**Kick-off: towable robotic bowl kitchen**

Caterers and campus operators want to sell fresh chilled salads and bowls where they have no kitchen and no staff. We will build them a towable robotic kitchen that makes each bowl in view of the customer. We build to order, about 40 a year, often one to a customer. They have no technician, so a failed drive must be exchangeable with hand tools.

**Moving.** It passes a gate 1.6 m wide and 2.7 m high, is at most 2.6 m long with its towing gear, and weighs at most 1,000 kg stocked. A tug pulls it at walking pace over paving and 5% slopes. The tug takes a 76 mm eye, 250 to 320 mm above ground.

**Food.**
- Six chilled ingredients plus dressings, at 5 °C or less in 30 °C weather.
- Portions in steps of 0.1 l or finer, recorded by weight.
- 40 portions of each ingredient between refills, and 40 bowls an hour.
- Our bowls have a 150 mm rim, stand 55 mm high and weigh 0.7 kg full.
- At least 10 l of fresh water on board; all waste water is kept.

**Handling.** 3 kg at the tool face, tool included. The face follows ISO 9409-1-50-4-M6, so that customers can fit other tools.

**Public.** Six collection lockers. Nobody may reach moving machinery; interlocks to performance level d. An open locker door survives a 100 N bump.

**Site.** One 230 V, 16 A socket, 2.2 kW at most. Showers must stay outside. A 100 kg person must be able to step in to clean.

**Cost.** €70,000 to build. Processes and suppliers are open.

**Design reasoning**

**What the gate, the tug and the cleaner load**

At 1,000 kg, a 5% slope and 3% rolling resistance, the tug pulls 1,000 × 9.81 × 0.08 = 785 N. On uneven paving three wheels may carry everything, so each castor is rated 350 kg (3 × 350 = 1,050 kg). The front pair swivels and brakes. If the whole pull acts sideways at the eye, 466 mm from the drawbar's bolted plate, the moment is 366 N m. A 50 × 50 × 3 tube sees 44 MPa.

A cleaner stands on a 2 mm pan over four ribs, 10 × 55 on edge. One rib alone at mid-span carries 981 × 1,201 / 4 = 295 N m, or 58 MPa. Where it passes over the plinth it is only 18 deep. A heel 45 mm from its end puts 981 × 45 × 1,156 / 1,201 = 42 N m there, or 79 MPa. A sudden step counts double, 157 MPa, and stays a quarter below the 210 MPa yield of 304. Ribs 4 thick would see 197 MPa from a standing heel alone, and bend under a sudden step.

**Cold store high at the back, lockers low in front**

Food should fall, not be lifted. The cold store therefore sits at the rear with its floor at 1,603 mm, and the lockers open at hand height in front. Between them something must fetch bowls, fill them and serve them. Belts could do it, but they collect leaves and need a transfer at each locker.

One arm could do everything, but then filling stops whenever a locker is served, and 40 bowls an hour leave 90 s for each. I use two identical six-axis arms: one hangs and fills, one stands and serves.

The standing arm's base is 564 mm behind the front. With the tool square to a locker, its wrist centre lies at 102 + 146 + 191 = 439 mm, which still leaves 125 mm in front of the base's axis.

The hanging arm rides on a cross slide with 700 mm of travel. A fixed arm would reach the outlets too, but would have to swing a full bowl into a new pose at each one. With outlets 185 mm apart, one taught pose serves neighbouring outlets, and the slide carries the bowl level.

**Six ingredients in equal handfuls**

An auger bruises leaves and a plain gate does not measure. Each canister has a soft silicone wheel with six vanes, at most 2.5 mm from walls that bulge round it, so a vane always closes the throat. A sixth of a turn gives 0.09 l. The canister holds about 4.1 l, some 45 portions. Its 3 N m motor pushes with 75 N at the vane tips, and the vanes bend round a hard piece.

The portion lands on a tray over a load cell. A bought feeder shakes it ±0.6 mm at 60 Hz and 20°, which is 3 g upward, and the cell records the weight and shows when the tray is empty. Canisters, wheels, trays and outlet boots come out without tools.

About 3.6 m² of 40 mm PIR leaks 3.6 × 0.023 / 0.04 × 25 = 52 W. The 380 W cooling unit keeps the rest for fans, warm food and opened doors.

**One joint in three sizes**

Two bought arms at perhaps €25,000 each would take most of the €70,000, so I build them. Eighty of each link a year justifies sand patterns but not dies. The links are A356 castings with walls of about 5 mm, milled only at their ports and at the base's feet.

Each joint is a cartridge in a turned can: frameless motor, 120:1 strain wave reducer with its own crossed roller bearing, brake, encoders and driver board. It unscrews as one piece.

With estimated link masses of 8, 2, 5 and 3 kg, the stretched arm and 3 kg at the flange need:

- J2: about 95 N m. The motor gives 1.4 × 120 × 0.75 = 126, the reducer lasts at 140; rated 120.
- J3: about 40 N m; rated 60, reducer 64.
- J4 and J5: about 11 and 8 N m; rated 24. J6 carries little and shares their size.
- J1 turns about a vertical axis and only accelerates: 120 N m on about 7 kg m² reaches 150°/s in 0.15 s, not counting the rotor's own inertia.

The gripper's 1.1 N m on a 9 mm pitch radius gives 61 N a jaw. The bowl hangs by its rim on the jaws' lips, so grip force does not carry it.

**A slide that carries an arm upside down**

Arm, payload, column and carriage weigh about 50 kg. A 1.27 N m servo on a 20 mm lead screw gives some 350 N, so about 5 m/s² once the screw's own inertia is counted, and 500 mm/s needs 1,500 rpm. Two profile rails lie on milled aluminium beams. With the arm stretched toward one beam, that beam carries about 630 N and sags about 1 mm at mid-span. Channels beneath catch grease.

**Handing bowls to strangers**

Behind each locker a 6 mm polycarbonate shutter closes off the machinery. A coded guard lock frees it only while the customer's door is shut, and the door's latch lifts only behind a locked shutter. The shutter needs about 0.5 N m when raised; its servo gives 1. A bump of 100 N at the open door's edge, 253 mm from the pivot, puts 320 N on a sleeved stop pin at 79 mm. The door then stops before it meets the painted front.

**Washed steel inside, painted steel outside**

The frame, floors and cold store are 304, because they are hosed. The chassis is S235, and most skins are 1.5 mm DC01 with white powder, which costs less than stainless where only rain and cloths reach. At 40 a year everything flat is laser-cut and folded, and tubes are sawn; no panel needs a tool. Folds stay straight, and linings pass the welded frame with 3 mm to spare, taken up by packers or silicone. Only the soft wheels and boots are moulded.

The main bought parts are castors, glass, cooling unit, tanks, pumps, feeders, bowl dispenser, rails, screw, reducers, motors and controls.

**Wires through the joints, water downhill**

48 V and CAN run from board to board through 11.5 mm bores, with half a turn of slack at each joint. The hanging arm's supply crosses in an energy chain. The electrical box is sealed off from the propane unit. The arm controllers and the isolator share that unit's air; whether they could light a leak has to be worked out before release. The floor falls 1 in 100 to a gully; floor, worktop and cold store drain through waterless traps to the waste tank. The fresh tank overflows at about 13 l.

**Building it and getting back in**

Chassis first, then the welded frame, services, cold store, slide, arms, lockers, and skins last. Arms are tested on the bench. Afterwards canisters come out through the rear cold door, electrics sit behind a rear cover, and each tank drops with its box on four screws.

**Check against the brief**

- Gate and length: met; 1,440 wide, or 1,506 with the front wheels swivelled outward, 2,388 high, 2,286 long with the eye.
- Mass: to be weighed. The working figure is 721 kg; a tally of the pieces comes nearer 816, plus some 60 of food, bowls and water with both tanks full.
- Towing: the eye has a 76 bore and stands at 284 mm, met; behaviour on slopes to be tested.
- Temperature, showers, 40 bowls an hour: to be tested.
- Bowl: met by size; the jaws' lips reach from 69 to 78 mm under a rim of 75 mm radius, and the lockers' openings are 268 × 166, with about 200 clear between the open door and the stile. Full, it leaves 3 − 0.7 = 2.3 kg for the gripper, which must be weighed.
- Portion step 0.09 l, 45 portions, six canisters and two dressing bottles, 13 l of water, six lockers: met by volume and count. Real leaves must confirm the portions, and their weighing on a shaking tray is to be tested.
- Waste water: met for one filling of fresh water, since the waste tank takes about 16 l. Missed when the room is hosed down: that makes more, so the cock must then stand open to a low waste container, whose size a trial wash must give.
- 3 kg at the flange: met statically on every axis, on estimated link masses.
- Tool face: met; spigot 63, recess 31.5, four M6 on a 50 circle and a 6 mm dowel.
- Reach to moving machinery: missed. The lockers are guarded by locked shutters, but the service, side and cold doors only stop the drives when they open, and no stopping time is known that would beat a hand. Guard locks must hold all three shut until the drives stand still, with a release inside the side door. Where the locks sit, how they grip each door, the acrylic service door above all, and how the release works have to be worked out.
- Performance level d: locker locks and switches are rated d and the relay e; the whole chain must be validated.
- Door bump: to be tested at the stop pin.
- Power: 2.1 kW of outputs before losses, against 2.2. With losses it would pass 2.2 if everything peaked together. So the controller makes the slide wait while the hanging arm moves, at some seconds a bowl: (2.1 − 0.4) / 0.85 = 2.0 kW at 85% efficiency; to be measured.
- Person inside: to be load-tested. A rib alone sees 157 MPa at worst against 210, with a sudden step counted double; the pan welded to the ribs shares the load, by an amount not yet known. The pan's own bending under a heel, between ribs up to 270 mm apart, must be worked out before release. So must a step: the side door's sill is 554 mm above the ground, and the model has none yet.
- Exchangeable drives: every drive is screwed in, the arms' as cartridges. For J1, J2 and J3 an exchange on site is missed. J1's needs the 26 kg arm off its foot. A stand that winds up and down must first take the arm's weight: the standing one has to be lifted off its dowels, and the hanging one would drop on whoever unscrews it. J2 and J3 need the stand too, since their hub screws carry the 18 and 10 kg of arm beyond them. Where a cradle can hold each arm, and how the stand finds room beside the pedestal, have to be worked out; then the exchange is to be tested.
- €70,000: not costed; a priced list of all pieces and work must show it before release. Own arms of one model, painted mild steel and tool-free sheet work serve it.

Trade-offs I accept: the slide covers its whole travel only with the arm folded. The standing arm must lean aside before a middle shutter opens. The wrist's outside conduit limits J5 to about ±145°. Beam sag moves the hanging arm's tool, so stations are taught under load. With its guard lock the cold door will open for refilling only once the drives stand still.

Next, since the model below has none of these changes yet:

1. Work out and draw the door locks, the arm stand and the step at the side door; without them it is not released.
2. Size the waste container by a trial wash and add it, also before release: the brief's waste water depends on it.

design.py (build123d, millimetres) builds the pieces and their assembly, and ends with product, the parts list, where each made piece names the folder of its shop programs. Its other words: bodies: what moves as one, the first standing still; joins: how the copies of a body hold; joints: a tree, each at 0 in the pose drawn; stops: copies that meet at the end of a range; couples: gears, screws, belts and cables; rolls: how it runs on the floor; springs: their two ends; cables: drawn only; order: each copy with the way it comes from, and how far; show: about six seconds of the product at work; along: threaded on before the wire is fixed; yearly: how many are made in a year; spec: the ratings, loads, sizes and flows of such a product; drives: what moves each axis; tools: tool points with their payload. Part 1 of 7:

FILE: design.py
"""Towable robotic bowl kitchen: a glazed cabinet on a castor deck, with six lockers, six chilled dispensers and two six-axis arms."""
import functools
import math
from bisect import bisect
from collections import defaultdict
from contextlib import contextmanager
from itertools import accumulate
from types import SimpleNamespace as Sizes

from build123d import *


# ---------------------------------------------------------------- cabinet
WIDTH, DEPTH = 1300, 1550
DECK, SKIRT, BELT, SILL, HEAD, EAVE, TOP = 388, 510, 815, 1375, 2008, 2140, 2385
SKIN, STAND_OFF, SEAM = 1.5, 8, 1.5
EDGE_BREAK = 0.3  # on the cut edges that a hand meets
TUBE, DEEP_TUBE, TUBE_WALL = 40, 60, 2
FRAME_X = WIDTH / 2 - SKIN - STAND_OFF
FRAME_FRONT, FRAME_REAR = SKIN + STAND_OFF, DEPTH - SKIN - STAND_OFF
ROOM_X = FRAME_X - TUBE
POST_B, POST_C = 496, 1063  # front faces of the middle posts
SET_BACK = 5  # the front posts and the rails over the windows keep this much further off the glass
SLIM_TUBE = TUBE - SET_BACK
POSTS = [(FRAME_FRONT + SET_BACK, DEEP_TUBE), (POST_B, DEEP_TUBE), (POST_C, TUBE), (FRAME_REAR - TUBE, TUBE)]
BAYS = [(a + deep, b) for (a, deep), (b, _) in zip(POSTS, POSTS[1:])]
FRAME_LOW, FRAME_HIGH = SKIRT + 4, TOP - 2 - STAND_OFF
BELT_RAIL, HEAD_RAIL = BELT - 3 - TUBE, 2015  # undersides
LINING, FIT = 1.2, 3  # linings pass the welded frame with FIT on each side; packers take it up, and silicone seals it
LINING_X = ROOM_X - FIT
WALL_YS, WALL_ZS_LEFT, LINING_POSTS = (498, 752, 1006), (550, 1600, 2012), (752, 986)  # edges and seams of the left wall's white lining
CHEEK_Y, RIM_HIGH, PACKER_ZS = POST_C + 7, 20, (1000, 1660, 2260)
POST_RIVETS = (1441, 1798, 1819)
PAD, LUG = 36, 40
BOSSES = {6: (16, STAND_OFF), 8: (20, 12)}  # weld bosses by thread: diameter, length
FLOOR = 528  # underside of the machine floor, and of the floor pan at its drain
FLOOR_SHEET, FLOOR_RIM, FALL = 2, 25, 0.01  # the pan falls to the rear and to the right
FLOOR_RIB, RIB_END, RIB_TAPER, FLOOR_RIBS = (55, 10), (45, 18), 200, (250, 430, 700, 860)  # they bear a person who steps in
FOOT_LUG, FOOT_SLEEVE = 40, (20, 26)
WORKTOP, COLD_FRONT, BACK_WALL = 960, 1010, 1330

# ---------------------------------------------------------------- chassis
DECK_X, DECK_FRONT, DECK_REAR, DECK_RADIUS, DECK_PLATE = 720, -125, 1710, 30, 2
BAND, BAND_HIGH, BAND_RETURN = 2, 53, 45
CHASSIS = DECK - DECK_PLATE - DEEP_TUBE
PACKER, PACKER_X = (20, 120, 6), 611  # under the frame's side rails
BEAM_X, CROSS_YS, STRINGERS = 600, (-18, 300, 424, 1220, 1570), 128
PLINTH_IN, PLINTH_HIGH, KICK_HIGH = 25, 120, 30
FOOT_X, FOOT_YS, FOOT_BAR = 580, (130, 810, 1250), (50, 8)
BELLY, BELLY_X, BELLY_YS, LOCKER_BOX_X, LOCKER_BOX_YS = 200, 360, (-40, 1450), 620, (500, 1200)
TANK, TANK_X, TANK_LID, HANGERS = (252, 640, 120), (BELLY_X + LOCKER_BOX_X) / 2, 80, (160, 660)
TANK_WALL, PORT_Z, SENDER_Z, COCK_Z, COUPLING_LONG = 8, 98, 62, 16, 80  # all on a tank's rear end, where a hand reaches in ahead of the wheel
TANK_PORTS, PORT_THREAD, COCK_THREAD, COCK_HOLE, HOSE_Y = (-50, 0, 50), 22, 26.4, 28, 1325  # the cock's thread is G3/4
FRESH_HOSE, WASTE_HOSE = (6, 10), (16, 21)  # bore and outside
TANK_SCREWS = [(0, side * 250) for side in (-1, 1)]
TOW_Z, TOW_BAR, TOW_LENGTH, TOW_PLATE, TOW_BOLTS = 284, 50, 398, (144, 72, 10), (108, 40)
TRACK, SWIVEL_Y, TRAIL, REAR_AXLE = 1130, 43, 52, 1570
TYRE, TYRE_WIDE, CAMBER, TYRE_SHOULDER, RIM = 272, 104, 4, 12, 156
RACE_BALL, RACE_BALLS = 10, 24
CASTOR_PAD, CASTOR_PLATE, CASTOR_BOLTS = 12, (165, 140, 5), (140, 105)
CASTOR_TOP = CHASSIS - CASTOR_PAD
AXLE_DROP = CASTOR_TOP - TYRE / 2
PEDAL_PIVOT, PEDAL_SWING = (-52, -46), 15

# ---------------------------------------------------------------- skins and doors
SERVICE_DOOR, SERVICE_LOW = (-600, -346), 905
SERVICE_HINGES, SERVICE_LOCK, HANDLE = (1098, 1810), (-379, 1278), (-380, 1192, 96)
SIDE_DOOR, SIDE_HINGES, SIDE_LOCK = (559, 1042), (598, 1893), (1008, 1370)
SIDE_WINDOW, DOOR_WINDOW, WINDOW_RADIUS = 464, (618, 933, 967, 1850), 35
FIN_Y, FIN_OUT, FIN_ZS, FIN_SCREWS = 1026, 48, (813, 2004), (900, 1233, 1580, 1912)
COLD_DOOR, COLD_HINGES = (-600, 600, 1612, 2090), (1720, 2020)
HINGE_PITCH, HINGE_OPEN, HINGE_PIN = (24, 20), 166.5, 5
LIGHT = (495, 472, 52)  # half length above, half length below, height
GLASS, TAPE, LAP, GLASS_GAP = 6, 1, 15, 4
GASKET, LEDGE_Z, SURROUND = (14, STAND_OFF + SET_BACK - TAPE - GLASS), 1364, (572, 1024, 1975, 2)  # the surround's opening and thickness
DOOR_SEAL, SLOT_SEAL, FLASHING = (564.5, 1027, 548, 1991), (1084, 1098), (25, 10, 2.5)  # the flashing's laps up and down, and thickness
CAP_SEAM, CAP_SHEET = 1043, 2
SCREW_ZS = (921, 1274)
FASCIA_SCREWS = [(side * 621, z) for side in (-1, 1) for z in SCREW_ZS]
LIGHT_SCREWS = [(side * 493, HEAD_RAIL + 21) for side in (-1, 1)]
FRONT_SIDE_SCREWS = [(y, z) for y in (40, 511) for z in (*SCREW_ZS, HEAD_RAIL + 21)] + [(25, 2109)]
HEADER_SCREWS = [(y, HEAD_RAIL + 21) for y in (574, 1022)]
REAR_SIDE_SCREWS = [(1075, z) for z in (850, 1240, 1500, 1770, HEAD_RAIL + 21)] + [(1522, z) for z in (SCREW_ZS[0], 1469, HEAD_RAIL + 21)]  # on the right the pull fin hides the first four
STRIKE, SIDE_CAM, LATCH_PLATE = (POST_C, SIDE_LOCK[1]), 52, (955, 30, 40)  # the plate's front end, height and leg on the fin
JAMB, JAMB_X, JAMB_DEEP = 6, -358, (20, 38)  # its depth behind the glass and behind the fascia
REAR_SKIRT_SCREWS = [(x, z) for x in (-500, 0, 500) for z in (FRAME_LOW + 20, BELT_RAIL + 20)]
DUCT, DUCT_Z, FILTER, FILTER_PLACES = (270, 192, 76), 654, 125, [(-300, 1110), (300, 1440)]
ROOF_RIB, ROOF_RIBS, SEAM_STRAP = (1190, 50, 30), (350, 680, 975), (1290, 60)
LEFT_SCREWS = HEADER_SCREWS + [(y, z) for y in (590, 1010) for z in (FRAME_LOW + 20, BELT_RAIL + 20)]
REAR_SCREWS = [(side * 621, z) for side in (-1, 1) for z in (SCREW_ZS[0], 1469, 2109)]
DOOR_SCREWS = [(y, z) for y, low in ((583, 1000), (966, 908)) for z in (low, 1417)]
CAP_SCREWS = [(side * 621, y) for side in (-1, 1) for y in (150, 950, 1160, 1440)]
SKIRT_SCREW_PITCH = 240
STOP_BUTTON, ISOLATOR, INLET, PANEL_EARTH = (-510, 1400), (-510, 1200), (-510, 1050), (-510, 1120)
COLD_LOCK, COLD_CAM, WATER_PORT = (571, 1750), (27, 21, 0.1), (540, 900)  # the cam's reach, crank and play
COLD_STRIKE, COLD_HANDLE = (609, COLD_LOCK[1]), [(570, 1870 + side * HANDLE[2] / 2) for side in (-1, 1)]
ANTENNA, PUCK = (540, 1480), (54, 28)  # the router's, outside the steel cabinet
SIDE_STOP, RESET, INNER_STOP_Z = (300, 1280), (380, 1280), 1300  # on the left, under the window that shows the whole room, and inside the side door
BOX_OPENING, BOX_LAP = (-428, 428, 1000, 1558), 40
BOX_COVER_SCREWS = [(side * 448, z) for side in (-1, 1) for z in (1010, 1275, 1540)]
SWITCH, SWITCH_GAP, SERVICE_SWITCH, SIDE_SWITCH, COLD_SWITCH = (30, 40, 18), 5, -385, 900, (581, 1980)

# ---------------------------------------------------------------- lockers
LOCKER, LOCKER_DEEP = (268, 166), 185
LOCKER_XS, LOCKER_ZS = (-175, 134, 443), (989, 1222)
LOCKERS = [(x, z) for z in LOCKER_ZS for x in LOCKER_XS]
CELL_X, CELL_Z, CELL_SHEET = 136, 85, 1.5
LOCKER_DOOR, DOOR_RAIL, RAIL_HOLE, LOCKER_PIVOT, LOCKER_OPEN = (262, 158, 8), 7, 3.2, (-122, 7), 95
STAY, STAY_RADII, STAY_SCREWS, STOP_PIN, STOP_PIN_ANGLE = 3, (60, 72, 86), (22, 95), (10, 7), 9.5  # the screws' distances from the pivot
ARBOR, ARBOR_TOP, ARBOR_SLOT, ARBOR_BUSH, PIVOT_PLATE = 6, 117, (2, 3.5), (8, 8), 6
CLOSER, CLOSER_WIRE, CLOSER_LEG = (9.4, 23), 1.4, (14, 4)  # 15 turns, wound up by 75 degrees: 0.12 N m shut, 0.28 open
LOCKER_SCREW = (-148, 6)
LATCH, LATCH_LIFT = (45, 22), 6
SHUTTER_AXIS, SHUTTER_EAR, SERVO_X = (200, 97), -92, -116
SHUTTER, SHUTTER_LAP, STIFFENER = 6, 4, (14, 12)
SHUTTER_BACK = LOCKER_DEEP + 0.3 + SHUTTER
BOLT, BOLT_STROKE, GUARD_LOCK, TAG = 8, 11, (50, 55, 30), (18, 10, 3)
PIVOT_BUSH, SPACER, STILE_SCREWS = (5.5, 4, 9.5, 0.75), 2, [(-120, side * 64) for side in (-1, 1)]
BOWL_RIM, BOWL_TOP, BOWL_BASE, BOWL_HIGH, BOWL_Y = 150, 138, 122, 55, 102
MAT = (176, 128, 10)
MAGAZINE, DENESTER, DENESTER_Z = (-485, 140), (190, 45), 1030

# ---------------------------------------------------------------- cold cabinet and dispensers
COLD_LOW, COLD_HIGH, COLD_REAR, FOAM, COLD_SHEET = 1603, 2330, 1490, 40, 1
WALL_RAILS, HATCH = (1615, 1750, 1930), 1000
OUTLETS = [185 * (k - 2.5) for k in range(6)]
HOPPER_Y, HOPPER_LONG, HOPPER_THROAT, HOPPER_WIDE, HOPPER_END = 1177, 150, 72, 132, 3
HOPPER_ZS, HOPPER_GRIP, PADDLE_Z = (1653.5, 1750, 1810, 1970), 50, 1700
PADDLE, VANES, VANE, PADDLE_HUB, SPINDLE = 79.6, 6, 4.8, 26, 12  # a sixth of a turn gives 0.09 l
COLLAR, COLLAR_ZS, SEAT_FLANGE = (80, 160), (1644, 1649), 44
BOOT_LOW, BOOT_WALL, BOOT_GRIP, BOOT_LIP, FLAP_Z, FLAP, FLAP_SLIT = 1597, 2, 0.4, 0.8, 1622, 1, 0.5  # the canister bends the lip down by BOOT_LIP
DOG, DOG_CIRCLE, DOG_PIN, DOG_PILOT, DOG_SOCKET, CROSS_PIN = (30, 5), 22, (4, 12, 2.5), 8, 20.5, 28
PIN_HOLE = DOG_PIN[0] - 0.02
BOTTLE, HOLDER_HIGH, BOTTLES = (34, 140, 190), 90, [(-370, 1365), (-185, 1365)]  # between the canisters' ways
CHUTE_WIDE, CHUTE_HIGH, CHUTE_BAR, CHUTE_BEND, CHUTE_YS = 104, 30, 2, 5, (COLD_FRONT + 10, 1246)
TRAY, TRAY_Y, TRAY_Z, TRAY_SLOPE = (96, 190, 34), 1075, 1532, 5
CRADLE, PEG, PEGS = (105, 126, 18, 3), 15, [(side * 30, TRAY_Y + 90) for side in (-1, 1)]
FEEDER, FEEDER_YS, FEEDER_SCREWS, THROW, THROW_ANGLE = (36, 44), (1142, 1228), (1150, 1220), 0.6, 20  # at 60 Hz the tray's floor rises with 3 g
NOZZLE, NOZZLE_Z, HOSE_GROMMET = (-545, 1110), 1530, 8  # for water
DRESSING_PUMPS, DRESSING_WAYS, DRESSING_WAY = [(1380, 2130), (1290, 2130)], [(-545, 1070), (-527, 1070)], 12  # on the cold store's left wall, and in its floor
SHELVES, SHELF_X = (1060, 1193), 400
CONDENSER, CONDENSER_FEET = (-300, 1275), (270, 340)
CONTROLLERS, CONTROLLER_FEET = [(110, 1250), (320, 1250)], 300
EVAPORATOR, EVAPORATOR_FEET = (0, 1330), (640, 120)
WATER_PUMP = (-510, 1340)
BOX, BOX_Z, DIN_ZS, BOX_SEAL = (840, 540, 212), 1280, (1420, 1220), (2.5, 8)  # the seal's wall and grip
IO_BOARD, IO_HOLES, IO_XS, IO_Z = (150, 80), (140, 70), (-270, -90, 90, 270), 1075

# ---------------------------------------------------------------- overhead axis
AXIS_Y, CARRIAGE_X, TRAVEL = 830, 262, (-400, 300)
BEAM, BEAM_SPAN, BEAM_SHOULDER, BEAM_SHIM = (40, 50), 280, 3, 3
DRIP, DRIP_SIDE, DRIP_SCREWS = (1080, 84, 25), 4, (-480, 0, 480)  # channels under the beams
BEAM_TOP = HEAD_RAIL + TUBE + BOSSES[8][1] + BEAM[1]
RAIL_LONG, RAIL_HOLES, BLOCK_HIGH, BLOCK_PITCH = 920, [120 * (k - 3.5) for k in range(8)], 30, 120
AXIS_MID = sum(TRAVEL) / 2
CARRIAGE, CARRIAGE_SEATS, BUFFER = (200, 336, 20), (3, 2), 15  # milled off below and above
TROUGH, TROUGH_Y, CHAIN, CHAIN_RADIUS = (50, 16, 2), AXIS_Y + 92, 16, 52
BRIDGE = (80, 50)
SCREW_Y, SCREW_Z, SCREW_LEAD = AXIS_Y - 125, BEAM_TOP + BRIDGE[1] + 28, 20  # over the front drip channel
JOURNAL, CLAMPED, SCREW_END, LOCK_NUT = 40, 28, 20, (22, 8)  # the screw's end for a BK15, with M15 x 1
COLUMN, COLUMN_WALL, COLUMN_FLANGE, COLUMN_LOW = 168, 4, 14, 1702  # tube 168.3 to EN 10219
BASE_GAP, FOOT_RELIEF, FLANGE_PLATE = 3, 174, 15  # only the machined feet touch
VALANCE_Y, VALANCE_Z = 640, 1924
CAMERA = (-540, 300)
CEILING_PADS = [(side * (ROOM_X - 20), y) for side in (-1, 1) for y in (110, 600)]

# ---------------------------------------------------------------- arms
BASE_HIGH, BASE_FOOT, FOOT_CIRCLE, FOOT_BOSS, FOOT_PROUD, BOSS_HIGH = 137, 164, 200, 32, 24, 38
SHOULDER_RISE, SHOULDER_LEAN, UPPER_ARM, ELBOW, FOREARM, WRIST_OFFSET, WRIST = 152, 48, 330, 80, 264, 116, 164
JOINT_GAP, LINK_WALL, CAP_HIGH = 1, 4.5, 20
CAP_SPIGOT, CAP_CORD, SEAL_SQUEEZE = 7, 2.5, 0.7
COVER_SEAT, COVER_THREAD = 7, 6  # a cap's screws lie outside its O-ring, so their holes end blind in the flange
LOW_BASE, LOW_POSE = (-26, 564, 584), (-45, 40, -40, 70, -90, 0)  # far enough back to reach into all six lockers
OVERHEAD_POSE = (110, 36.6, 53.4, -90, -90, 90)
ARM_RANGES = (360, 360, 165, 360, 360, 360)  # the joints' own; in the cabinet the controller's keep-out zones and the outside conduits allow less
FOLDED, LEANING_ASIDE = {"overhead J1": 20, "overhead J2": -50, "overhead J3": -55, "overhead J5": -90}, {"low J2": -20}  # for the carriage's whole travel, and for the middle shutters

# One joint in three sizes: hollow strain wave unit 25, 20 or 17, with a frameless motor
LARGE = Sizes(name="Large", barrel=148, od=115, flange=9, pcd=102, screw=4, screws=8, body=90, depth=27.5, out_z=21, input_z=-33.5, bore=29, shaft=35, out_d=76, out_pcd=57, out_screw=5, out_long=16,
              input_d=42, input_pcd=35.5, can=95, stator=85, stack=13, coils=24, gap_d=63, rotor=51, lead=36, rated=120, peak=150, speed=150)
MEDIUM = Sizes(name="Medium", barrel=120, od=95, flange=8, pcd=84, screw=3, screws=8, body=74, depth=25.5, out_z=19, input_z=-31.5, bore=21, shaft=26, out_d=62, out_pcd=46, out_screw=4, out_long=12,
               input_d=34, input_pcd=27.5, can=78, stator=70, stack=10, coils=20, gap_d=51, rotor=40, lead=29, rated=60, peak=80, speed=180)
SMALL = Sizes(name="Small", barrel=104, od=84, flange=7, pcd=74, screw=3, screws=6, body=64, depth=28.5, out_z=20, input_z=-35.5, bore=19, shaft=24, out_d=54, out_pcd=40, out_screw=3, out_long=12,
              input_d=32, input_pcd=25.5, can=68, stator=60, stack=10, coils=19, gap_d=43, rotor=33, lead=25.5, rated=24, peak=36, speed=180)
RATIO = 120  # at 75% the motors give 126, 67 and 45 N m for good; the drivers' 13 A set the peaks
CAN_FLANGE, RING, PILOT, HUB_FLOOR, CAP_FLANGE, STOCK = 4, 11, 3, 10, 9, 2
HUB_DOWEL, DOWEL_PROUD, DOWEL_PLAY = 4, 6, 0.05  # m6, pressed into the hub's H7 hole; it slides in the reducer's output
# Behind the reducer's input end: rotor seat, hub, bearing, can's end, brake, encoder rings, board
ROTOR_AT, HUB_END, BEARING_AT, CAN_END, BRAKE_END, RINGS_END, BOARD_AT = 3, 16, 23, 30, 44, 51.5, 53
TAIL, TAIL_BORE, STANDOFF_CIRCLE, DRIVER_BOARD, DRIVER_BORE, LEAD_NOTCH = 17, 15, 54, 66, 15, (8, 28.5, 1.5)  # the notch's width, foot and corners
BUS_PLUG, MOTOR_PLUG, BRAKE_PLUG, TRACK_RADII = (27.5, -3.5), (0, 24.8), (-13.5, 25.5), (11.25, 20.5)  # on the driver board: three plugs, and the sensors over both rings
CABLE_TUBE, TUBE_ENDS, TUBE_BORE = 14, 13, 11.5  # a power plug passes it
TUBE_ZS = (-BOARD_AT - 3, 2.6 - RINGS_END, 44.5, 57)  # from the reducer's input end: tail, the ring's shoulder, the output's shoulder, tip
BRAKES = {"Large": (62, 45), "Slim": (46, 40)}  # body and disc
BRAKE_KEY, KEY_SLOT = (4, 4), 8  # two keys in each brake's hub: width and length, and the depth of their slots in the shaft's tail
BOND_PLAY = 0.04  # in round seats that retaining compound fills
TOOL_FLANGE, TOOL_CIRCLE, TOOL_SPIGOT, TOOL_RECESS = 26, 50, 63, 31.5  # ISO 9409-1-50-4-M6
GRIPPER, GRIPPER_HIGH, GRIPPER_PLATE, GRIPPER_CIRCLE, JAW_LIFT = 100, 31, 4, 91, 15
BOWL_REACH, JAW_RADIUS, JAW_HIGH, JAW_SHEET, JAW_STROKE = 146, 69, 44, 3, 32
MODULE, PINION_TEETH, PINION_WIDE, BACKLASH, PINION_BORE, PINION_FLAT = 1, 18, 9.6, 0.1, 6, 2
RACK, RACK_YS, RACK_SINK, GUIDE, GUIDE_SCREWS, PINION_ROOM = 10, (-41, 61), 4.5, (56, 60, 16.5), (46, 34), 12

# Outer bodies of the links, as rows: x, y0, y1, z0, z1, fullness, widest line
SHOULDER_ROWS = [(0, -74, 74, -74, 74, 2, 0), (36, -73, 80, -73, 73, 2.1, 0), (95, -55, 103, -69, 71, 2.7, 0), (142, -31, 123, -66, 71, 3.4, 0), (229, -29, 125, -66, 71, 3.4, 0)]
UPPER_ARM_ROWS = [(-77, 84, 190, -77, 77, 3.5, 0), (10, 84, 190, -77, 77, 3.5, 0), (100, 88, 180, -63, 63, 3, 0), (190, 84, 172, -55, 55, 2.8, 0), (270, 74, 176, -59, 59, 3, 0), (322, 71, 177, -63, 63, 3.5, 0), (393, 71, 177, -63, 63, 3.5, 0)]
ELBOW_ROWS = [(-68, -52, 52, -52, 52, 2, 0), (-40, -53, 55, -59, 59, 2.5, 0), (0, -53, 58, -64, 64, 3, 0), (45, -53, 55, -58, 58, 2.5, 0), (ELBOW, -52, 52, -52, 52, 2, 0)]
FOREARM_ROWS = [(0, -52, 52, -52, 52, 2, 0), (40, -54, 54, -55, 55, 2.1, 0), (130, -53, 52, -54, 54, 2.4, 0), (205, -54, 52, -53, 53, 3, 0), (256, -55, 53, -55, 55, 3.5, 0), (319, -55, 53, -55, 55, 3.5, 0)]
WRIST_ROWS = [(-55, -52, 49, -55, 55, 3.5, 0), (8, -52, 49, -55, 55, 3.5, 0), (50, -51, 50, -58, 48, 3, 0), (100, -52, 52, -86, 46, 2.3, 0), (135, -52, 52, -76, 52, 2.1, 0), (WRIST, -52, 52, -52, 52, 2, 0)]

UP = (Align.CENTER, Align.CENTER, Align.MIN)
DOWN = (Align.CENTER, Align.CENTER, Align.MAX)
CLEAR = {3: 3.4, 4: 4.5, 5: 5.5, 6: 6.6, 8: 9, 10: 11}
PITCH = {3: 0.5, 4: 0.7, 5: 0.8, 6: 1, 8: 1.25, 10: 1.5}
TAPPING, TAPPING_PILOT, SUNK_HEAD = 4.2, 3.3, 2.24


# ================================================================ features that many pieces share
def polar(radius, degrees):
    return radius * math.cos(math.radians(degrees)), radius * math.sin(math.radians(degrees))


def circle_of(diameter, count, start=0):
    return [polar(diameter / 2, start + 360 * k / count) for k in range(count)]


def corners(long, wide):
    return [(a * long / 2, b * wide / 2) for a in (-1, 1) for b in (-1, 1)]


def facing(origin, normal, across=None):
    """A place at origin whose z points along normal."""
    return Location(Plane(origin, x_dir=across or ((0, 1, 0) if abs(normal[0]) > 0.9 else (1, 0, 0)), z_dir=normal))


def turned(*outline):
    """A solid of revolution about z, from (diameter, z) points."""
    with BuildPart() as piece:
        with BuildSketch(Plane.XZ):
            Polygon(*[(d / 2, z) for d, z in outline], align=None)
        revolve(axis=Axis.Z)
    return piece.part


def ring(outside, inside, low, high):
    return turned((inside, low), (outside, low), (outside, high), (inside, high))


def block(x0, x1, y0, y1, z0, z1):
    return Solid.make_box(abs(x1 - x0), abs(y1 - y0), abs(z1 - z0), Plane((min(x0, x1), min(y0, y1), min(z0, z1))))


def bores(points, diameter, low, high, place=Location()):
    """Cutters for round holes along z of place."""
    return [place * Solid.make_cylinder(diameter / 2, high - low, Plane((x, y, low))) for x, y in points]


def countersinks(points, d, low, high):
    """Cutters for countersunk screws to ISO 10642, with their heads at high."""
    return [Pos(x, y) * turned((0, low), (CLEAR[d], low), (CLEAR[d], high - (SUNK_HEAD * d - CLEAR[d]) / 2), (SUNK_HEAD * d, high), (0, high)) for x, y in points]


def panel(x0, x1, y0, y1, radius=0):
    """A rectangle between limits, for sketches."""
    face = Pos((x0 + x1) / 2, (y0 + y1) / 2) * Face.make_rect(x1 - x0, y1 - y0)
    return face.fillet_2d(radius, face.vertices()) if radius else face


def plate(outline, thickness, holes=(), windows=()):
    """A flat piece on z = 0; holes: (diameter, points)."""
    with BuildPart() as piece:
        with BuildSketch():
            add(outline)
            for window in windows:
                add(window, mode=Mode.SUBTRACT)
            for diameter, points in holes:
                with Locations(*points):
                    Circle(diameter / 2, mode=Mode.SUBTRACT)
        extrude(amount=thickness, dir=(0, 0, 1))
    return piece.part


def edges_broken(sheet, thickness, size):
    """Sheet that neither tumbler nor router takes, being folded or too wide: its long cut edges, but for the upright seams, are brushed to a chamfer by hand."""
    is_cut = lambda face: 2 * face.area < 1.01 * thickness * sum(edge.length for edge in face.edges())
    with BuildPart() as piece:
        add(sheet)
        rims = {edge for face in piece.faces() if is_cut(face) for edge in face.edges() if edge.length > 20 and not edge.is_closed and abs((edge % 0.5).Z) < 0.5}
        if size:
            chamfer([edge for face in piece.faces() if not is_cut(face) for edge in face.edges() if edge in rims], size)
    return piece.part


def folded(plane, line, thickness, length, radius=None):
    """Sheet folded along a middle line drawn on plane, and centred on that plane."""
    with BuildPart() as piece:
        with BuildSketch(plane):
            with BuildLine():
                FilletPolyline(*line, radius=(radius or thickness) + thickness / 2)
            trace(line_width=thickness)
        extrude(amount=length / 2, both=True)
    return piece.part


def pan(long, wide, high, thickness, sides=(0, 90, 180, 270)):
    """A folded tray on z = 0, with a wall on each of the sides (degrees from +x), and reliefs at its corners."""
    bend = 2 * thickness
    edge = {a: (long if a % 180 == 0 else wide) / 2 - bend * (a in sides) for a in (0, 90, 180, 270)}
    with BuildPart() as piece:
        add(block(-edge[180], edge[0], -edge[270], edge[90], 0, thickness))
        for a in sides:
            left, right = (a + 90) % 360, (a + 270) % 360
            lap = thickness - 0.25 if a % 180 == 0 else bend
            wall = folded(Plane.XZ, [(edge[a] - 1, thickness / 2), (edge[a] + 1.5 * thickness, thickness / 2), (edge[a] + 1.5 * thickness, high)], thickness, edge[left] + edge[right])
            add(Rot(0, 0, a) * Pos(0, (edge[left] - edge[right]) / 2) * wall)
            add(Rot(0, 0, a) * block(edge[a] + thickness, edge[a] + bend, -edge[right] - lap * (right in sides), edge[left] + lap * (left in sides), bend + thickness, high))
    return piece.part


def tube(length, wide, high, wall=TUBE_WALL, vents=((0, 0),)):
    """Box tube along x, centred, with holes in its upper wall."""
    with BuildPart() as piece:
        with BuildSketch(Plane.YZ):
            RectangleRounded(wide, high, 2 * wall)
            RectangleRounded(wide - 2 * wall, high - 2 * wall, wall, mode=Mode.SUBTRACT)
        extrude(amount=length / 2, both=True)
        if vents:
            add(bores(vents, TAPPING_PILOT, high / 2 - wall - 1, high / 2), mode=Mode.SUBTRACT)
    return piece.part


def shaped(solids, cuts=()):
    """A piece from added and removed features."""
    with BuildPart() as piece:
        add(solids)
        if cuts:
            add(list(cuts), mode=Mode.SUBTRACT)
    return piece.part


# ================================================================ standard parts
def headed(d, length, head, socket):
    """A screw with its head's outline, and a hexagon socket."""
    top = max(z for _, z in head)
    with BuildPart() as screw:
        add(turned((0, -length), (0.8 * d, -length), (d, 0.1 * d - length), *dict.fromkeys([(d, min(z for _, z in head)), *head]), (0, top)))
        with BuildSketch(Plane.XY.offset(top)):
            RegularPolygon(socket / 2, 6, major_radius=False)
        extrude(amount=-0.35 * d, mode=Mode.SUBTRACT)
    return screw.part


def make_cap_screw(d, length):
    head, socket = {3: (5.5, 2.5), 4: (7, 3), 5: (8.5, 4), 6: (10, 5), 8: (13, 6), 10: (16, 8)}[d]
    return headed(d, length, [(head, 0), (head, d)], socket)


def make_button_screw(d, length):
    head, high, socket = {3: (5.7, 1.65, 2), 4: (7.6, 2.2, 2.5), 5: (9.5, 2.75, 3), 6: (10.5, 3.3, 4), 8: (14, 4.4, 5)}[d]
    return headed(d, length, [(head, 0), (head, 0.15 * high), (0.8 * head, 0.65 * high), (0.48 * head, high)], socket)


def make_sunk_screw(d, length):
    return headed(d, length, [(d, (d - SUNK_HEAD * d) / 2), (SUNK_HEAD * d, 0)], {3: 2, 4: 2.5}[d])


def make_flanged_bush(bore, outside, long, flange, thick):
    """Its flange lies on z = 0."""
    return turned((bore + 0.05, thick - long), (outside - 0.4, thick - long), (outside + 0.02, thick - long + 0.4), (outside + 0.02, 0), (flange, 0), (flange, thick), (bore + 0.05, thick))


def make_panel_screw(length):
    return headed(6, length, [(18, 0), (18, 0.8), (14, 2.4), (7, 3.2)], 4)


def make_tapping_screw():
    return headed(TAPPING, 9.5, [(8, 0), (8, 2), (5.5, 3.1)], 3)


def make_nut(d):
    with BuildPart() as nut:
        with BuildSketch():
            RegularPolygon({3: 5.5, 4: 7}[d] / 2, 6, major_radius=False)
            Circle(d / 2, mode=Mode.SUBTRACT)
        extrude(amount=d + 1)
    return nut.part


def make_dowel(d, length):
    return turned((0, 0), (d - 0.6, 0), (d, 0.6), (d, length - 0.6), (d - 0.6, length), (0, length))


def make_panel_nut(d, flats):
    with BuildPart() as nut:
        with BuildSketch():
            RegularPolygon(flats / 2, 6, major_radius=False)
            Circle(d / 2, mode=Mode.SUBTRACT)
        extrude(amount=-4)
    return nut.part


def make_set_screw(length):
    return shaped([turned((0, -length), (3.8, -length), (5, 0.6 - length), (5, 0), (0, 0))], [ring(2.7, 0, -3.1, 0)])


def make_weld_boss(d):
    return ring(BOSSES[d][0], d, 0, BOSSES[d][1])


def make_weld_pad(d):
    """Spreads a screw's load over thin sheet."""
    return plate(panel(-PAD / 2, PAD / 2, -PAD / 2, PAD / 2, 4), BOSSES[d][1], [(d, [(0, 0)])])


# ================================================================ flowing bodies
def section(x, y0, y1, z0, z1, n, mid, slope, side):
    """The outline across X at x: y0 to y1 wide at height mid, z0 to z1 high. n: 2 an ellipse, 3 full, 6 nearly square; (above, below) if they differ. Both halves lean in from mid by slope, the draft."""
    y, half, edges = (y0 + y1) / 2, (y1 - y0) / 2, []
    for high, power in zip((z1 - mid, z0 - mid), n if isinstance(n, tuple) else (n, n)):
        if abs(high) < 1e-6:
            edges.append(Edge.make_line((x, y1, mid), (x, y0, mid)))
            continue
        lean = min(slope * abs(high), 0.6 * half)
        turns = [k * math.pi / 400 for k in range(401)]
        rise = [abs(math.sin(t)) ** (2 / power) if 0 < k < 400 else 0 for k, t in enumerate(turns)]
        fine = [Vector(x, y + (half - lean * r) * math.copysign(abs(math.cos(t)) ** (2 / power), math.cos(t)), mid + high * r) for t, r in zip(turns, rise)]
        run = [0, *accumulate((b - a).length for a, b in zip(fine, fine[1:]))]
        spots = [(bisect(run, s := run[-1] * k / 12) - 1, s) for k in range(1, 12)]
        points = [fine[0], *(fine[i] + (fine[i + 1] - fine[i]) * ((s - run[i]) / (run[i + 1] - run[i])) for i, s in spots), fine[-1]]
        ways = [Vector(0, -lean, way * high).normalized() * (run[-1] / 12) for way in (1, -1)]
        edges.append(Edge.make_spline(points, ways, parameters=list(range(13)), scale=False))
    return Wire([edges[side < 0], Edge.make_line((x, y0, mid), (x, y1, mid))] if side else edges)


def rounded(s, depth, how):
    """Rows that close the end s over depth: a "dome", a barrel about "y" or "z" (which narrows at its tip, for draft), or "flat" with an edge of that radius."""
    x, y0, y1, z0, z1, n, mid = s
    y, out = (y0 + y1) / 2, []
    for f in (0.12, 0.2, 0.3, 0.4, 0.5, 0.6, 0.7, 0.8, 0.87, 0.93, 0.97, 0.99, 1):
        fy, fz = {"dome": (f, f), "y": (1, f), "z": (f, 1 - (1 - f) ** 4 * 1.3), "flat": (1, 1)}[how]
        edge = abs(depth) * (1 - f) * (how == "flat")
        out.append((x + depth * (1 - math.sqrt(1 - f * f)), y + (y0 - y) * fy + edge, y + (y1 - y) * fy - edge, mid + (z0 - mid) * fz + edge, mid + (z1 - mid) * fz - edge, n, mid))
    return out


def even(rows):
    """Rows at even steps, on curves that pass through the given ones and never overshoot them: a loft through uneven sections bulges."""
    flat = [(*r[:5], *(r[5] if isinstance(r[5], tuple) else (r[5], r[5])), r[6]) for r in rows]
    steps = [math.hypot(b[0] - a[0], max(abs(v - u) for u, v in zip(a[1:5], b[1:5]))) for a, b in zip(flat, flat[1:])]
    rates = [[(v - u) / h for u, v in zip(a, b)] for a, b, h in zip(flat, flat[1:], steps)]
    slopes = [rates[0], *([2 * p * q / (p + q) if p * q > 0 else 0 for p, q in zip(a, b)] for a, b in zip(rates, rates[1:])), rates[-1]]
    out, count = [], min(max(round(sum(steps) / 15), 20), 40)
    for i in range(count):
        s, k = i * sum(steps) / (count - 1), 0
        while k < len(steps) - 1 and s > steps[k]:
            s, k = s - steps[k], k + 1
        t, h = s / steps[k], steps[k]
        r = [(1 + 2 * t) * (1 - t) ** 2 * a + t * (1 - t) ** 2 * h * p + t * t * (3 - 2 * t) * b + t * t * (t - 1) * h * q for a, b, p, q in zip(flat[k], flat[k + 1], slopes[k], slopes[k + 1])]
        out.append((*r[:5], (r[5], r[6]), r[7]))
    return out


def laid(rows, wall, start, end, past):
    rows = [(*r[:5], r[5] if len(r) > 5 else 2.5, r[6] if len(r) > 6 else (r[3] + r[4]) / 2) for r in rows]
    if wall:
        slope = lambda k, i: (rows[min(k + 1, len(rows) - 1)][i] - rows[max(k - 1, 0)][i]) / (rows[min(k + 1, len(rows) - 1)][0] - rows[max(k - 1, 0)][0])
        rows = [(r[0], *(r[i] + wall * math.hypot(1, slope(k, i)) * (1 if i % 2 else -1) for i in range(1, 5)), *r[5:]) for k, r in enumerate(rows)]
    for way, how in ((1, start), (-1, end)):
        first, rest = (rows[0], rows[1:]) if way > 0 else (rows[-1], rows[-2::-1])
        first = (first[0] + way * (wall if how else -past * bool(wall)), *first[1:])
        rows = ((rounded(first, way * max(how[0] - wall, 1), how[1]) if how else [first]) + rest)[::way]
    return even(rows)


def body(rows, wall=0.0, start=None, end=None, side=0, past=1.0, draft=0.0, at=Plane.XY):
    """A smooth solid along X through rows (x, y0, y1, z0, z1, n, mid); n and mid may be left off; mid = z0 (a flat bottom) is for solid bodies with square or dome ends only.
    start, end: (depth, "dome", "y", "z" or "flat") closes that end inside the first or last x, round or with an edge radius, and the next row lies further in than depth; None cuts it square and leaves it open.
    With wall: the room inside, which runs past an open end. side: 1 or -1 gives only what lies above or below mid; a room then reaches 1 past it, so that a half shell is the one less the other. at: where X, Y and Z lie."""
    rows = [(*r[:6], r[6] - side * bool(wall)) for r in laid(rows, wall, start, end, past)]
    near = [(rows[max(k - 1, 0)], rows[min(k + 1, len(rows) - 1)]) for k in range(len(rows))]
    steep = [min(math.hypot(1, max(abs(b[1] - a[1]), abs(b[2] - a[2])) / (b[0] - a[0])), 4) for a, b in near]
    return Solid.make_loft([at * section(*r, math.tan(math.radians(draft)) * s * min(1, r[5][0] - 2), side) for r, s in zip(rows, steep)])


# ================================================================ arm: cast links
def mouth_top(j):
    """Height of a link's mouth over the reducer's seat."""
    return j.out_z - PILOT - JOINT_GAP


def cap_circle(j):
    return j.barrel - 14


def clocking(circle, j):
    """A dowel's place, between two screws of a circle."""
    return [polar(circle / 2, 180 / j.screws)]


def port(kind, size, origin, normal, across=None):
    """Where a link takes a drive (mouth), sits on a reducer's output (hub) or is closed (cap); z points out of it."""
    floor = {"mouth": mouth_top(size) + CAN_FLANGE + RING, "hub": HUB_FLOOR + 1.5, "cap": CAP_FLANGE}[kind]
    return Sizes(kind=kind, size=size, at=facing(origin, normal, across), floor=floor)


LINKS = {
    "Base": Sizes(ports=[port("hub", LARGE, (0, 0, BASE_HIGH), (0, 0, 1))]),
    "Shoulder": Sizes(rows=SHOULDER_ROWS, ends=dict(end=(77, "z"), draft=1.5), middle=0, barrels=(1, 2), ports=[
        port("mouth", LARGE, (0, 0, 0), (-1, 0, 0)), port("hub", LARGE, (SHOULDER_RISE, SHOULDER_LEAN, 77), (0, 0, 1)), port("cap", LARGE, (SHOULDER_RISE, SHOULDER_LEAN, -72), (0, 0, -1))]),
    "Upper arm": Sizes(rows=UPPER_ARM_ROWS, ends=dict(start=(77, "y"), end=(63, "y")), middle=130, barrels=(0, 1, 2, 3), ports=[
        port("mouth", LARGE, (0, 78, 0), (0, -1, 0)), port("cap", LARGE, (0, 196, 0), (0, 1, 0)), port("mouth", MEDIUM, (UPPER_ARM, 65, 0), (0, -1, 0)), port("cap", MEDIUM, (UPPER_ARM, 183, 0), (0, 1, 0))]),
    "Elbow": Sizes(rows=ELBOW_ROWS, ends={}, middle=0, barrels=(0, 1), ports=[
        port("hub", MEDIUM, (0, 64, 0), (0, 1, 0)), port("cap", MEDIUM, (0, -59, 0), (0, -1, 0)), port("hub", SMALL, (ELBOW, 0, 0), (1, 0, 0)), port("cap", SMALL, (ELBOW_ROWS[0][0], 0, 0), (-1, 0, 0))]),
    "Forearm": Sizes(rows=FOREARM_ROWS, ends=dict(end=(55, "y")), middle=0, barrels=(1, 2), ports=[
        port("mouth", SMALL, (0, 0, 0), (-1, 0, 0)), port("mouth", SMALL, (FOREARM, 58, 0), (0, 1, 0)), port("cap", SMALL, (FOREARM, -61, 0), (0, -1, 0))]),
    "Wrist": Sizes(rows=WRIST_ROWS, ends=dict(start=(55, "y")), middle=0, barrels=(0, 1), ports=[
        port("hub", SMALL, (0, 58 + JOINT_GAP - WRIST_OFFSET, 0), (0, -1, 0)), port("cap", SMALL, (0, 55, 0), (0, 1, 0)), port("mouth", SMALL, (WRIST, 0, 0), (1, 0, 0))])}


def cored(p):
    """The cored way through a port, as (diameter, z) from the inside outward."""
    j = p.size
    seat = -mouth_top(j) - CAN_FLANGE + STOCK
    return {"mouth": [(j.can - 2 * STOCK, -p.floor - 1), (j.can - 2 * STOCK, seat), (j.barrel - 15, seat), (j.barrel - 15, STOCK)],
            "cap": [(j.barrel - 30, -p.floor - 1), (j.barrel - 30, STOCK)], "hub": []}[p.kind]


def machining(p):
    """What is cut at a port. Steps: (diameter, depth); holes: (diameter, points, depth to the far side, how it is made)."""
    j, through = p.size, p.floor + 1
    seat = mouth_top(j) + CAN_FLANGE
    if p.kind == "mouth":
        return Sizes(steps=[(j.barrel - 8, 4), (j.barrel - 12, seat), (j.can, through)], lead_in=(j.can, seat), holes=[(j.screw, circle_of(j.pcd, j.screws), through, "tap"), (3, clocking(j.pcd, j), seat + 7, "ream")])
    if p.kind == "cap":
        return Sizes(steps=[(j.barrel - 26, through)], lead_in=(j.barrel - 26, 0), holes=[(3, circle_of(cap_circle(j), 3), COVER_THREAD, "tap")])
    holes = [(16, [(0, 0)], through, "drill"), (CLEAR[j.out_screw], circle_of(j.out_pcd, j.screws), through, "drill"), (HUB_DOWEL, [(x, -y) for x, y in clocking(j.out_pcd, j)], through, "ream")]
    return Sizes(steps=[(j.out_d, PILOT)], lead_in=(j.out_d, 0), holes=holes)


def port_cuts(p):
    cut = machining(p)
    d, z = cut.lead_in
    cuts = [p.at * ring(diameter, 0, -depth, 1) for diameter, depth in cut.steps] + [p.at * turned((0, -z - 0.5), (d, -z - 0.5), (d + 1, -z), (0, -z))]
    if p.kind == "hub":  # seat of the screw heads
        cuts.append(p.at * ring(p.size.out_pcd + 10, 0, -p.floor - 1, -HUB_FLOOR))
    return cuts + [hole for diameter, points, depth, _ in cut.holes for hole in bores(points, diameter, -depth, 1, p.at)]


@functools.cache
def link_bodies(name):
    """A link's outer body, and the room that its core leaves."""
    link = LINKS[name]
    outer, room = body(link.rows, **link.ends), body(link.rows, LINK_WALL, **link.ends)
    for k in link.barrels:
        p = link.ports[k]
        way = Plane(p.at).z_dir
        reach, draft = p.at.position.dot(way) - link.middle * way.Y - 4 * (1 - abs(way.Z)), 3 * abs(way.Z)
        outer += p.at * turned((0, -reach), (p.size.barrel + draft, -reach), (p.size.barrel, 0), (0, 0))
        room += p.at * ring(p.size.barrel - 2 * LINK_WALL - 1, 0, -reach, -p.floor)
    for k, p in enumerate(link.ports):
        room -= p.at * ring(p.size.barrel - 2 if k in link.barrels else 250, 0, -p.floor, 10)
    for p in link.ports:
        if way := cored(p):
            room += p.at * turned((0, way[0][1]), *way, (0, way[-1][1]))
    return outer, room


def make_link(name):
    outer, room = link_bodies(name)
    with BuildPart() as link:
        add(outer)
        add(room, mode=Mode.SUBTRACT)
        for p in LINKS[name].ports:
            add(port_cuts(p), mode=Mode.SUBTRACT)
    return link.part


FEET, PLUG_HOUSING = circle_of(FOOT_CIRCLE, 4), Rot(0, 0, -45) * Pos(68, 0)
FOOT_DOWELS = [(FOOT_CIRCLE / 2, -9.5), (-9.5, FOOT_CIRCLE / 2)]  # in neighbouring feet, so that the base fits one way only
ARM_SOCKET = (24, 16, 30)


def base_room():
    floor = BASE_HIGH - LINKS["Base"].ports[0].floor
    with BuildPart() as room:
        add(turned((0, 0), (BASE_FOOT - 11, 0), (LARGE.barrel - 7, 70), (LARGE.barrel - 12, floor - 3), (LARGE.barrel - 18, floor), (0, floor)))
        with BuildSketch():
            with Locations(PLUG_HOUSING):
                RectangleRounded(50, 46, 6)
        extrude(amount=BASE_HIGH - 16, taper=1.5)
    return room.part


def base_body(stock=0):
    with BuildPart() as base:
        add(turned((0, 0), (BASE_FOOT, 0), (LARGE.barrel + 4, 70), (LARGE.barrel, BASE_HIGH), (LARGE.barrel - 0.1 * stock, BASE_HIGH + stock), (0, BASE_HIGH + stock)) if stock else
            turned((0, 0), (BASE_FOOT, 0), (LARGE.barrel + 4, 70), (LARGE.barrel, BASE_HIGH), (0, BASE_HIGH)))
        with BuildSketch():  # screw bosses
            with PolarLocations(FOOT_CIRCLE / 2 - 20, 4):
                SlotCenterToCenter(40, FOOT_BOSS)
        extrude(amount=BOSS_HIGH, taper=2)
        with BuildSketch():  # feet
            with Locations(*FEET):
                Circle(FOOT_BOSS / 2 - 0.5)
        extrude(amount=-FOOT_PROUD - stock, taper=2)
        with BuildSketch():  # plug housing
            with Locations(PLUG_HOUSING):
                RectangleRounded(60, 56, 10)
        extrude(amount=BASE_HIGH - 5, taper=1.5)
    return base.part


def make_arm_base():
    with BuildPart() as base:
        add(base_body())
        add(base_room(), mode=Mode.SUBTRACT)
        add(port_cuts(LINKS["Base"].ports[0]), mode=Mode.SUBTRACT)
        add(bores(FEET, CLEAR[8], -FOOT_PROUD, BOSS_HIGH) + bores(FEET, 15, BOSS_HIGH - 9, BOSS_HIGH + 1), mode=Mode.SUBTRACT)
        add([ring(FOOT_RELIEF, 0, -FOOT_PROUD, -1), *bores(FOOT_DOWELS, 4.05, -FOOT_PROUD, 8 - FOOT_PROUD)], mode=Mode.SUBTRACT)
    return base.part


def make_arm_socket():
    long, wide, high = ARM_SOCKET
    return block(-wide / 2, wide / 2, -long / 2, long / 2, -high, 0)

def make_joint_cap(j):
    radius, screws = j.barrel / 2, circle_of(cap_circle(j), 3)
    with BuildPart() as cap:
        Cylinder(radius, CAP_HIGH, align=UP)
        fillet(cap.edges().sort_by(Axis.Z)[-1], 16)
        add(turned((j.barrel - 26.6, 0), (j.barrel - 6, 0), (j.barrel - 6, 5), (j.barrel - 13, 13), (j.barrel - 21, 15), (j.barrel - 26.6, 15)), mode=Mode.SUBTRACT)
        add(bores(screws, 10.5, 0, 12))
        add(turned((0, -CAP_SPIGOT), (j.barrel - 28, -CAP_SPIGOT), (j.barrel - 26.6, 1 - CAP_SPIGOT), (j.barrel - 26.6, 0), (0, 0)))
        add(turned((0, -CAP_SPIGOT), (j.barrel - 34, -CAP_SPIGOT), (j.barrel - 34, CAP_HIGH - 6), (j.barrel - 42, CAP_HIGH - 2.5), (0, CAP_HIGH - 2.5)), mode=Mode.SUBTRACT)
        add(ring(j.barrel - 26, j.barrel - 30, -4.7, -1.3), mode=Mode.SUBTRACT)  # O-ring groove, 20% squeeze
        add(bores(screws, CLEAR[3], 0, CAP_HIGH) + bores(screws, 6.4, COVER_SEAT, CAP_HIGH), mode=Mode.SUBTRACT)
    return cap.part


def make_cap_ring(j):
    with BuildPart() as seal:
        Torus((j.barrel - 30 + CAP_CORD) / 2, CAP_CORD / 2)
    return seal.part


# ================================================================ arm: joint cartridge, on the reducer's seat
STANDOFFS = circle_of(STANDOFF_CIRCLE, 3, 90)
TAIL_END = RINGS_END - 3.2


def make_reducer_housing(j):
    top = mouth_top(j)
    with BuildPart() as housing:
        add(turned((j.shaft + 1, -j.depth), (j.body - 2, -j.depth), (j.body - 0.02, 1 - j.depth), (j.body - 0.02, 0), (j.od, 0), (j.od, j.flange), (j.body, j.flange), (j.body, top), (j.out_d + 0.1, top), (j.out_d + 0.1, 2), (j.shaft + 1, 2),
                   (j.shaft + 1, -10), (j.shaft + 0.1, -10), (j.shaft + 0.1, -20), (j.shaft + 1, -20)))
        add(bores(circle_of(j.pcd, j.screws), CLEAR[j.screw], 0, j.flange) + bores(clocking(j.pcd, j), 3.05, 0, j.flange), mode=Mode.SUBTRACT)
    return housing.part


def make_reducer_output(j):
    seat, bore = j.input_z + TUBE_ZS[2], TUBE_ENDS + BOND_PLAY
    with BuildPart() as output:
        add(turned((j.shaft + 1, 2.1), (j.out_d - 0.02, 2.1), (j.out_d - 0.02, j.out_z - 0.5), (j.out_d - 1, j.out_z), (bore, j.out_z), (bore, seat), (j.shaft + 1, seat)))
        add(bores(circle_of(j.out_pcd, j.screws), j.out_screw, j.out_z - j.out_long + 4, j.out_z) + bores(clocking(j.out_pcd, j), HUB_DOWEL + DOWEL_PLAY, j.out_z - DOWEL_PROUD - 1, j.out_z), mode=Mode.SUBTRACT)
    return output.part


def make_wave_generator(j):
    with BuildPart() as shaft:
        add(turned((j.bore, j.input_z), (j.input_d, j.input_z), (j.input_d, -j.depth - 0.1), (j.shaft, -j.depth - 0.1), (j.shaft, j.input_z + TUBE_ZS[2] - 0.1), (j.bore, j.input_z + TUBE_ZS[2] - 0.1)))
        add(bores(circle_of(j.input_pcd, 3), 3, j.input_z, j.input_z + 5), mode=Mode.SUBTRACT)
    return shaft.part


def can_outline(j):
    z, stack_end, seat = j.input_z, j.input_z - ROTOR_AT - j.stack, 26 + BOND_PLAY  # the 6803 bearing is bonded in its seat
    return [(j.body + 1, 0), (j.od, 0), (j.od, -CAN_FLANGE), (j.can - 0.03, -CAN_FLANGE), (j.can - 0.03, z - CAN_END + 1), (j.can - 2, z - CAN_END), (23, z - CAN_END), (23, z - BEARING_AT - 5), (seat, z - BEARING_AT - 5),
            (seat, z - BEARING_AT - 0.5), (27, z - BEARING_AT), (j.stator - 2.4, z - BEARING_AT), (j.stator - 2.4, stack_end), (j.stator + 0.05, stack_end), (j.stator + 0.05, -j.depth - 3), (j.body, -j.depth - 1), (j.body, -0.5)]


def make_motor_can(j):
    with BuildPart() as can:
        add(turned(*can_outline(j)))
        add(bores(circle_of(j.pcd, j.screws), CLEAR[j.screw], -CAN_FLANGE, 0) + bores(clocking(j.pcd, j), 3.1, -CAN_FLANGE, 0), mode=Mode.SUBTRACT)
        add(bores([polar(STANDOFF_CIRCLE / 2, 90 + 120 * k) for k in range(3)], 3, j.input_z - CAN_END, j.input_z - BEARING_AT), mode=Mode.SUBTRACT)
        add(bores([(0, -j.lead)], 5, j.input_z - CAN_END, j.input_z - BEARING_AT), mode=Mode.SUBTRACT)
    return can.part


def make_stator(j):
    high, turn = j.input_z - ROTOR_AT, (j.coils - j.stack) / 2
    low = high - j.stack
    return turned((j.gap_d, low), (j.gap_d + 1, low), (j.gap_d + 3, low - turn), (j.stator - 7, low - turn), (j.stator - 4, low), (j.stator, low), (j.stator, high), (j.stator - 4, high), (j.stator - 7, high + turn),
                  (j.gap_d + 3, high + turn), (j.gap_d + 1, high), (j.gap_d, high))


def make_rotor(j):
    return ring(j.gap_d - 1.2, j.rotor, j.input_z - ROTOR_AT - j.stack, j.input_z - ROTOR_AT)


def rotor_shaft_outline(j):
    z, seat, tail, bonded = j.input_z, j.rotor - BOND_PLAY, TAIL + 0.01, TAIL - BOND_PLAY
    return [(TAIL_BORE, z + 2), (j.bore - 1, z + 2), (j.bore - 0.03, z + 1.5), (j.bore - 0.03, z), (j.rotor + 4, z), (j.rotor + 4, z - ROTOR_AT), (seat, z - ROTOR_AT), (seat, z - HUB_END + 0.5), (seat - 1, z - HUB_END),
            (19.5, z - HUB_END), (19.5, z - BEARING_AT), (tail, z - BEARING_AT), (tail, z - BEARING_AT - 5), (bonded, z - BEARING_AT - 6), (bonded, z - TAIL_END + 0.3), (bonded - 0.6, z - TAIL_END), (TAIL_BORE, z - TAIL_END)]


def make_rotor_shaft(j):
    with BuildPart() as shaft:
        add(turned(*rotor_shaft_outline(j)))
        add(bores(circle_of(j.input_pcd, 3), CLEAR[3], j.input_z - HUB_END, j.input_z), mode=Mode.SUBTRACT)
        add(block(-TAIL, TAIL, -BRAKE_KEY[0] / 2, BRAKE_KEY[0] / 2, j.input_z - TAIL_END, j.input_z - TAIL_END + KEY_SLOT), mode=Mode.SUBTRACT)
    return shaft.part


def make_bearing_ring(inside, outside):
    return ring(outside, inside, 0, 5)


def make_brake_body(size):
    long, (wide, disc) = BRAKE_END - CAN_END, BRAKES[size]
    with BuildPart() as brake:
        add(turned((26, 0), (63, 0), (63, -3), (wide, -3), (wide, -long), (26, -long), (26, -6.1), (disc + 1, -6.1), (disc + 1, -2.9), (26, -2.9)))
        add(bores(STANDOFFS, CLEAR[3], -3, 0) + bores(STANDOFFS, 7, -long, -3) + [block(-4, 4, -32, -disc / 2 - 3, -long, 0)], mode=Mode.SUBTRACT)
        add([Rot(0, 0, 90 + 120 * k) * block(STANDOFF_CIRCLE / 2, 32, -3.5, 3.5, -long, -3) for k in range(3)], mode=Mode.SUBTRACT)
    return brake.part


def make_brake_disc(size):
    """Its hub stands between the bearing's inner ring and the encoder ring. Two keys carry the torque, and retaining compound takes up their play."""
    start, end, half = CAN_END - BEARING_AT - 5, CAN_END - BRAKE_END - 1, (BRAKE_KEY[0] - BOND_PLAY) / 2
    hub = turned((TAIL, start), (19.5, start), (19.5, -1), (22, -1), (22, -3), (BRAKES[size][1], -3), (BRAKES[size][1], -6), (22, -6), (22, end), (TAIL, end))
    return shaped([hub] + [block(side * TAIL_BORE / 2, side * (TAIL / 2 + 1), -half, half, end, end + BRAKE_KEY[1]) for side in (-1, 1)])


def make_motor_encoder_ring():
    """Its track lies 5 outside the output ring's sensor, where the field of 2 mm poles has died away."""
    high = RINGS_END - BRAKE_END - 1
    return turned((TAIL, high), (45, high), (45, 0), (37, 0), (37, 3.2), (TAIL, 3.2))


def make_output_encoder_ring():
    return ring(29, TUBE_ENDS + BOND_PLAY, 0, RINGS_END + TUBE_ZS[1])


def make_cable_tube():
    """Bonded against a shoulder in the reducer's output; its tail runs in a bush in the board."""
    tail, ring_seat, seat, tip = TUBE_ZS
    return turned((TUBE_BORE, tail), (TUBE_ENDS - 0.6, tail), (TUBE_ENDS, tail + 0.3), (TUBE_ENDS, ring_seat), (CABLE_TUBE, ring_seat), (CABLE_TUBE, seat), (TUBE_ENDS, seat), (TUBE_ENDS, tip - 0.3), (TUBE_ENDS - 0.6, tip), (TUBE_BORE, tip))


def make_tube_grommet():
    """Slit, to go on after the plugs have passed; the wires turn freely in it, and its rib is squeezed by 0.6."""
    return turned((7, -6), (TUBE_BORE - 0.6, -6), (TUBE_BORE + 1.2, -3), (TUBE_BORE + 1.2, -1), (TUBE_BORE, 0), (TUBE_ENDS, 0), (TUBE_ENDS, 6), (7, 6))


def make_standoff(length):
    with BuildPart() as standoff:
        with BuildSketch():
            RegularPolygon(2.5, 6, major_radius=False)
        extrude(amount=length)
        Cylinder(1.5, 8, align=DOWN)
        add(bores([(0, 0)], 3, length - 6, length), mode=Mode.SUBTRACT)
    return standoff.part


def make_driver_board():
    wide, foot, radius = LEAD_NOTCH
    return plate(Circle(DRIVER_BOARD / 2), 1.6, [(DRIVER_BORE, [(0, 0)]), (3.2, [(x, -y) for x, y in STANDOFFS])], [panel(-wide / 2, wide / 2, foot, DRIVER_BOARD, radius)])


def make_joint_seal(j):
    top = mouth_top(j)
    return turned((j.barrel - 14, top - 4), (j.barrel - 7.8, top - 4), (j.barrel - 7.8, top - 0.5), (j.barrel - 9, top + JOINT_GAP + SEAL_SQUEEZE), (j.barrel - 11, top + JOINT_GAP + SEAL_SQUEEZE), (j.barrel - 14, top - 1))


# ================================================================ arm: tool flange and gripper (z along the tool, x up)
TOOL_SCREWS, TOOL_DOWEL, TOOL_WAY = circle_of(TOOL_CIRCLE, 4, 45), [polar(TOOL_CIRCLE / 2, 90)], CABLE_TUBE + 1
TOOL_FLANGE_OUTLINE = [(TOOL_WAY, PILOT), (SMALL.out_d, PILOT), (SMALL.out_d, 0.5), (SMALL.out_d + 1, 0), (SMALL.barrel, 0), (SMALL.barrel, TOOL_FLANGE - 9), (SMALL.barrel - 5, TOOL_FLANGE - 6.5), (TOOL_SPIGOT, TOOL_FLANGE - 6.5),
                       (TOOL_SPIGOT, TOOL_FLANGE - 1), (TOOL_SPIGOT - 2, TOOL_FLANGE), (TOOL_RECESS + 1, TOOL_FLANGE), (TOOL_RECESS, TOOL_FLANGE - 0.5), (TOOL_RECESS, TOOL_FLANGE - 6.2), (TOOL_WAY, TOOL_FLANGE - 6.2)]
GRIPPER_OUTLINE = [(TOOL_WAY, -4), (TOOL_RECESS - 1, -4), (TOOL_RECESS - 0.03, -3.5), (TOOL_RECESS - 0.03, 0), (GRIPPER - 2, 0), (GRIPPER, 1), (GRIPPER, GRIPPER_HIGH), (82, GRIPPER_HIGH), (82, 6), (TOOL_WAY, 6)]
BUMPER_ZS, BUMPER_GROOVE = (7, 14, 21), (4, 1.5)
RACK_Z = GRIPPER_HIGH + GRIPPER_PLATE
PITCH_RADIUS = MODULE * PINION_TEETH / 2
RACK_SCREWS, GRIPPER_SCREWS = [(PITCH_RADIUS - MODULE + RACK / 2, y) for y in (43, 54)], circle_of(GRIPPER_CIRCLE, 5)[1:]
GUIDE_WAYS = (PITCH_RADIUS - MODULE - 0.1, PITCH_RADIUS - MODULE + RACK + 0.1)
GUIDE_HOLES = [(JAW_LIFT + x, y) for x, y in corners(*GUIDE_SCREWS)]
GRIP_MOTOR_HOLES = [(JAW_LIFT - 32, 0), (JAW_LIFT + 13, 0)]


def make_tool_flange():
    with BuildPart() as flange:
        add(turned(*TOOL_FLANGE_OUTLINE))
        screws = circle_of(SMALL.out_pcd, SMALL.screws)
        add(bores(screws, CLEAR[3], 0, TOOL_FLANGE) + bores(screws, 6, HUB_FLOOR, TOOL_FLANGE), mode=Mode.SUBTRACT)
        add(bores(clocking(SMALL.out_pcd, SMALL), HUB_DOWEL, 0, TOOL_FLANGE), mode=Mode.SUBTRACT)
        add(bores(TOOL_SCREWS, 6, TOOL_FLANGE - 14, TOOL_FLANGE) + bores(TOOL_DOWEL, 6, TOOL_FLANGE - 7, TOOL_FLANGE), mode=Mode.SUBTRACT)
    return flange.part


def make_gripper_base():
    wide, deep = BUMPER_GROOVE
    with BuildPart() as base:
        add(turned(*GRIPPER_OUTLINE))
        add([ring(GRIPPER + 2, GRIPPER - 2 * deep, z - wide / 2, z + wide / 2) for z in BUMPER_ZS], mode=Mode.SUBTRACT)
        add(bores(TOOL_SCREWS, CLEAR[6], 0, 6) + bores(TOOL_DOWEL, 6.1, 0, 6), mode=Mode.SUBTRACT)
        add(bores(GRIPPER_SCREWS, 3, GRIPPER_HIGH - 8, GRIPPER_HIGH), mode=Mode.SUBTRACT)
    return base.part
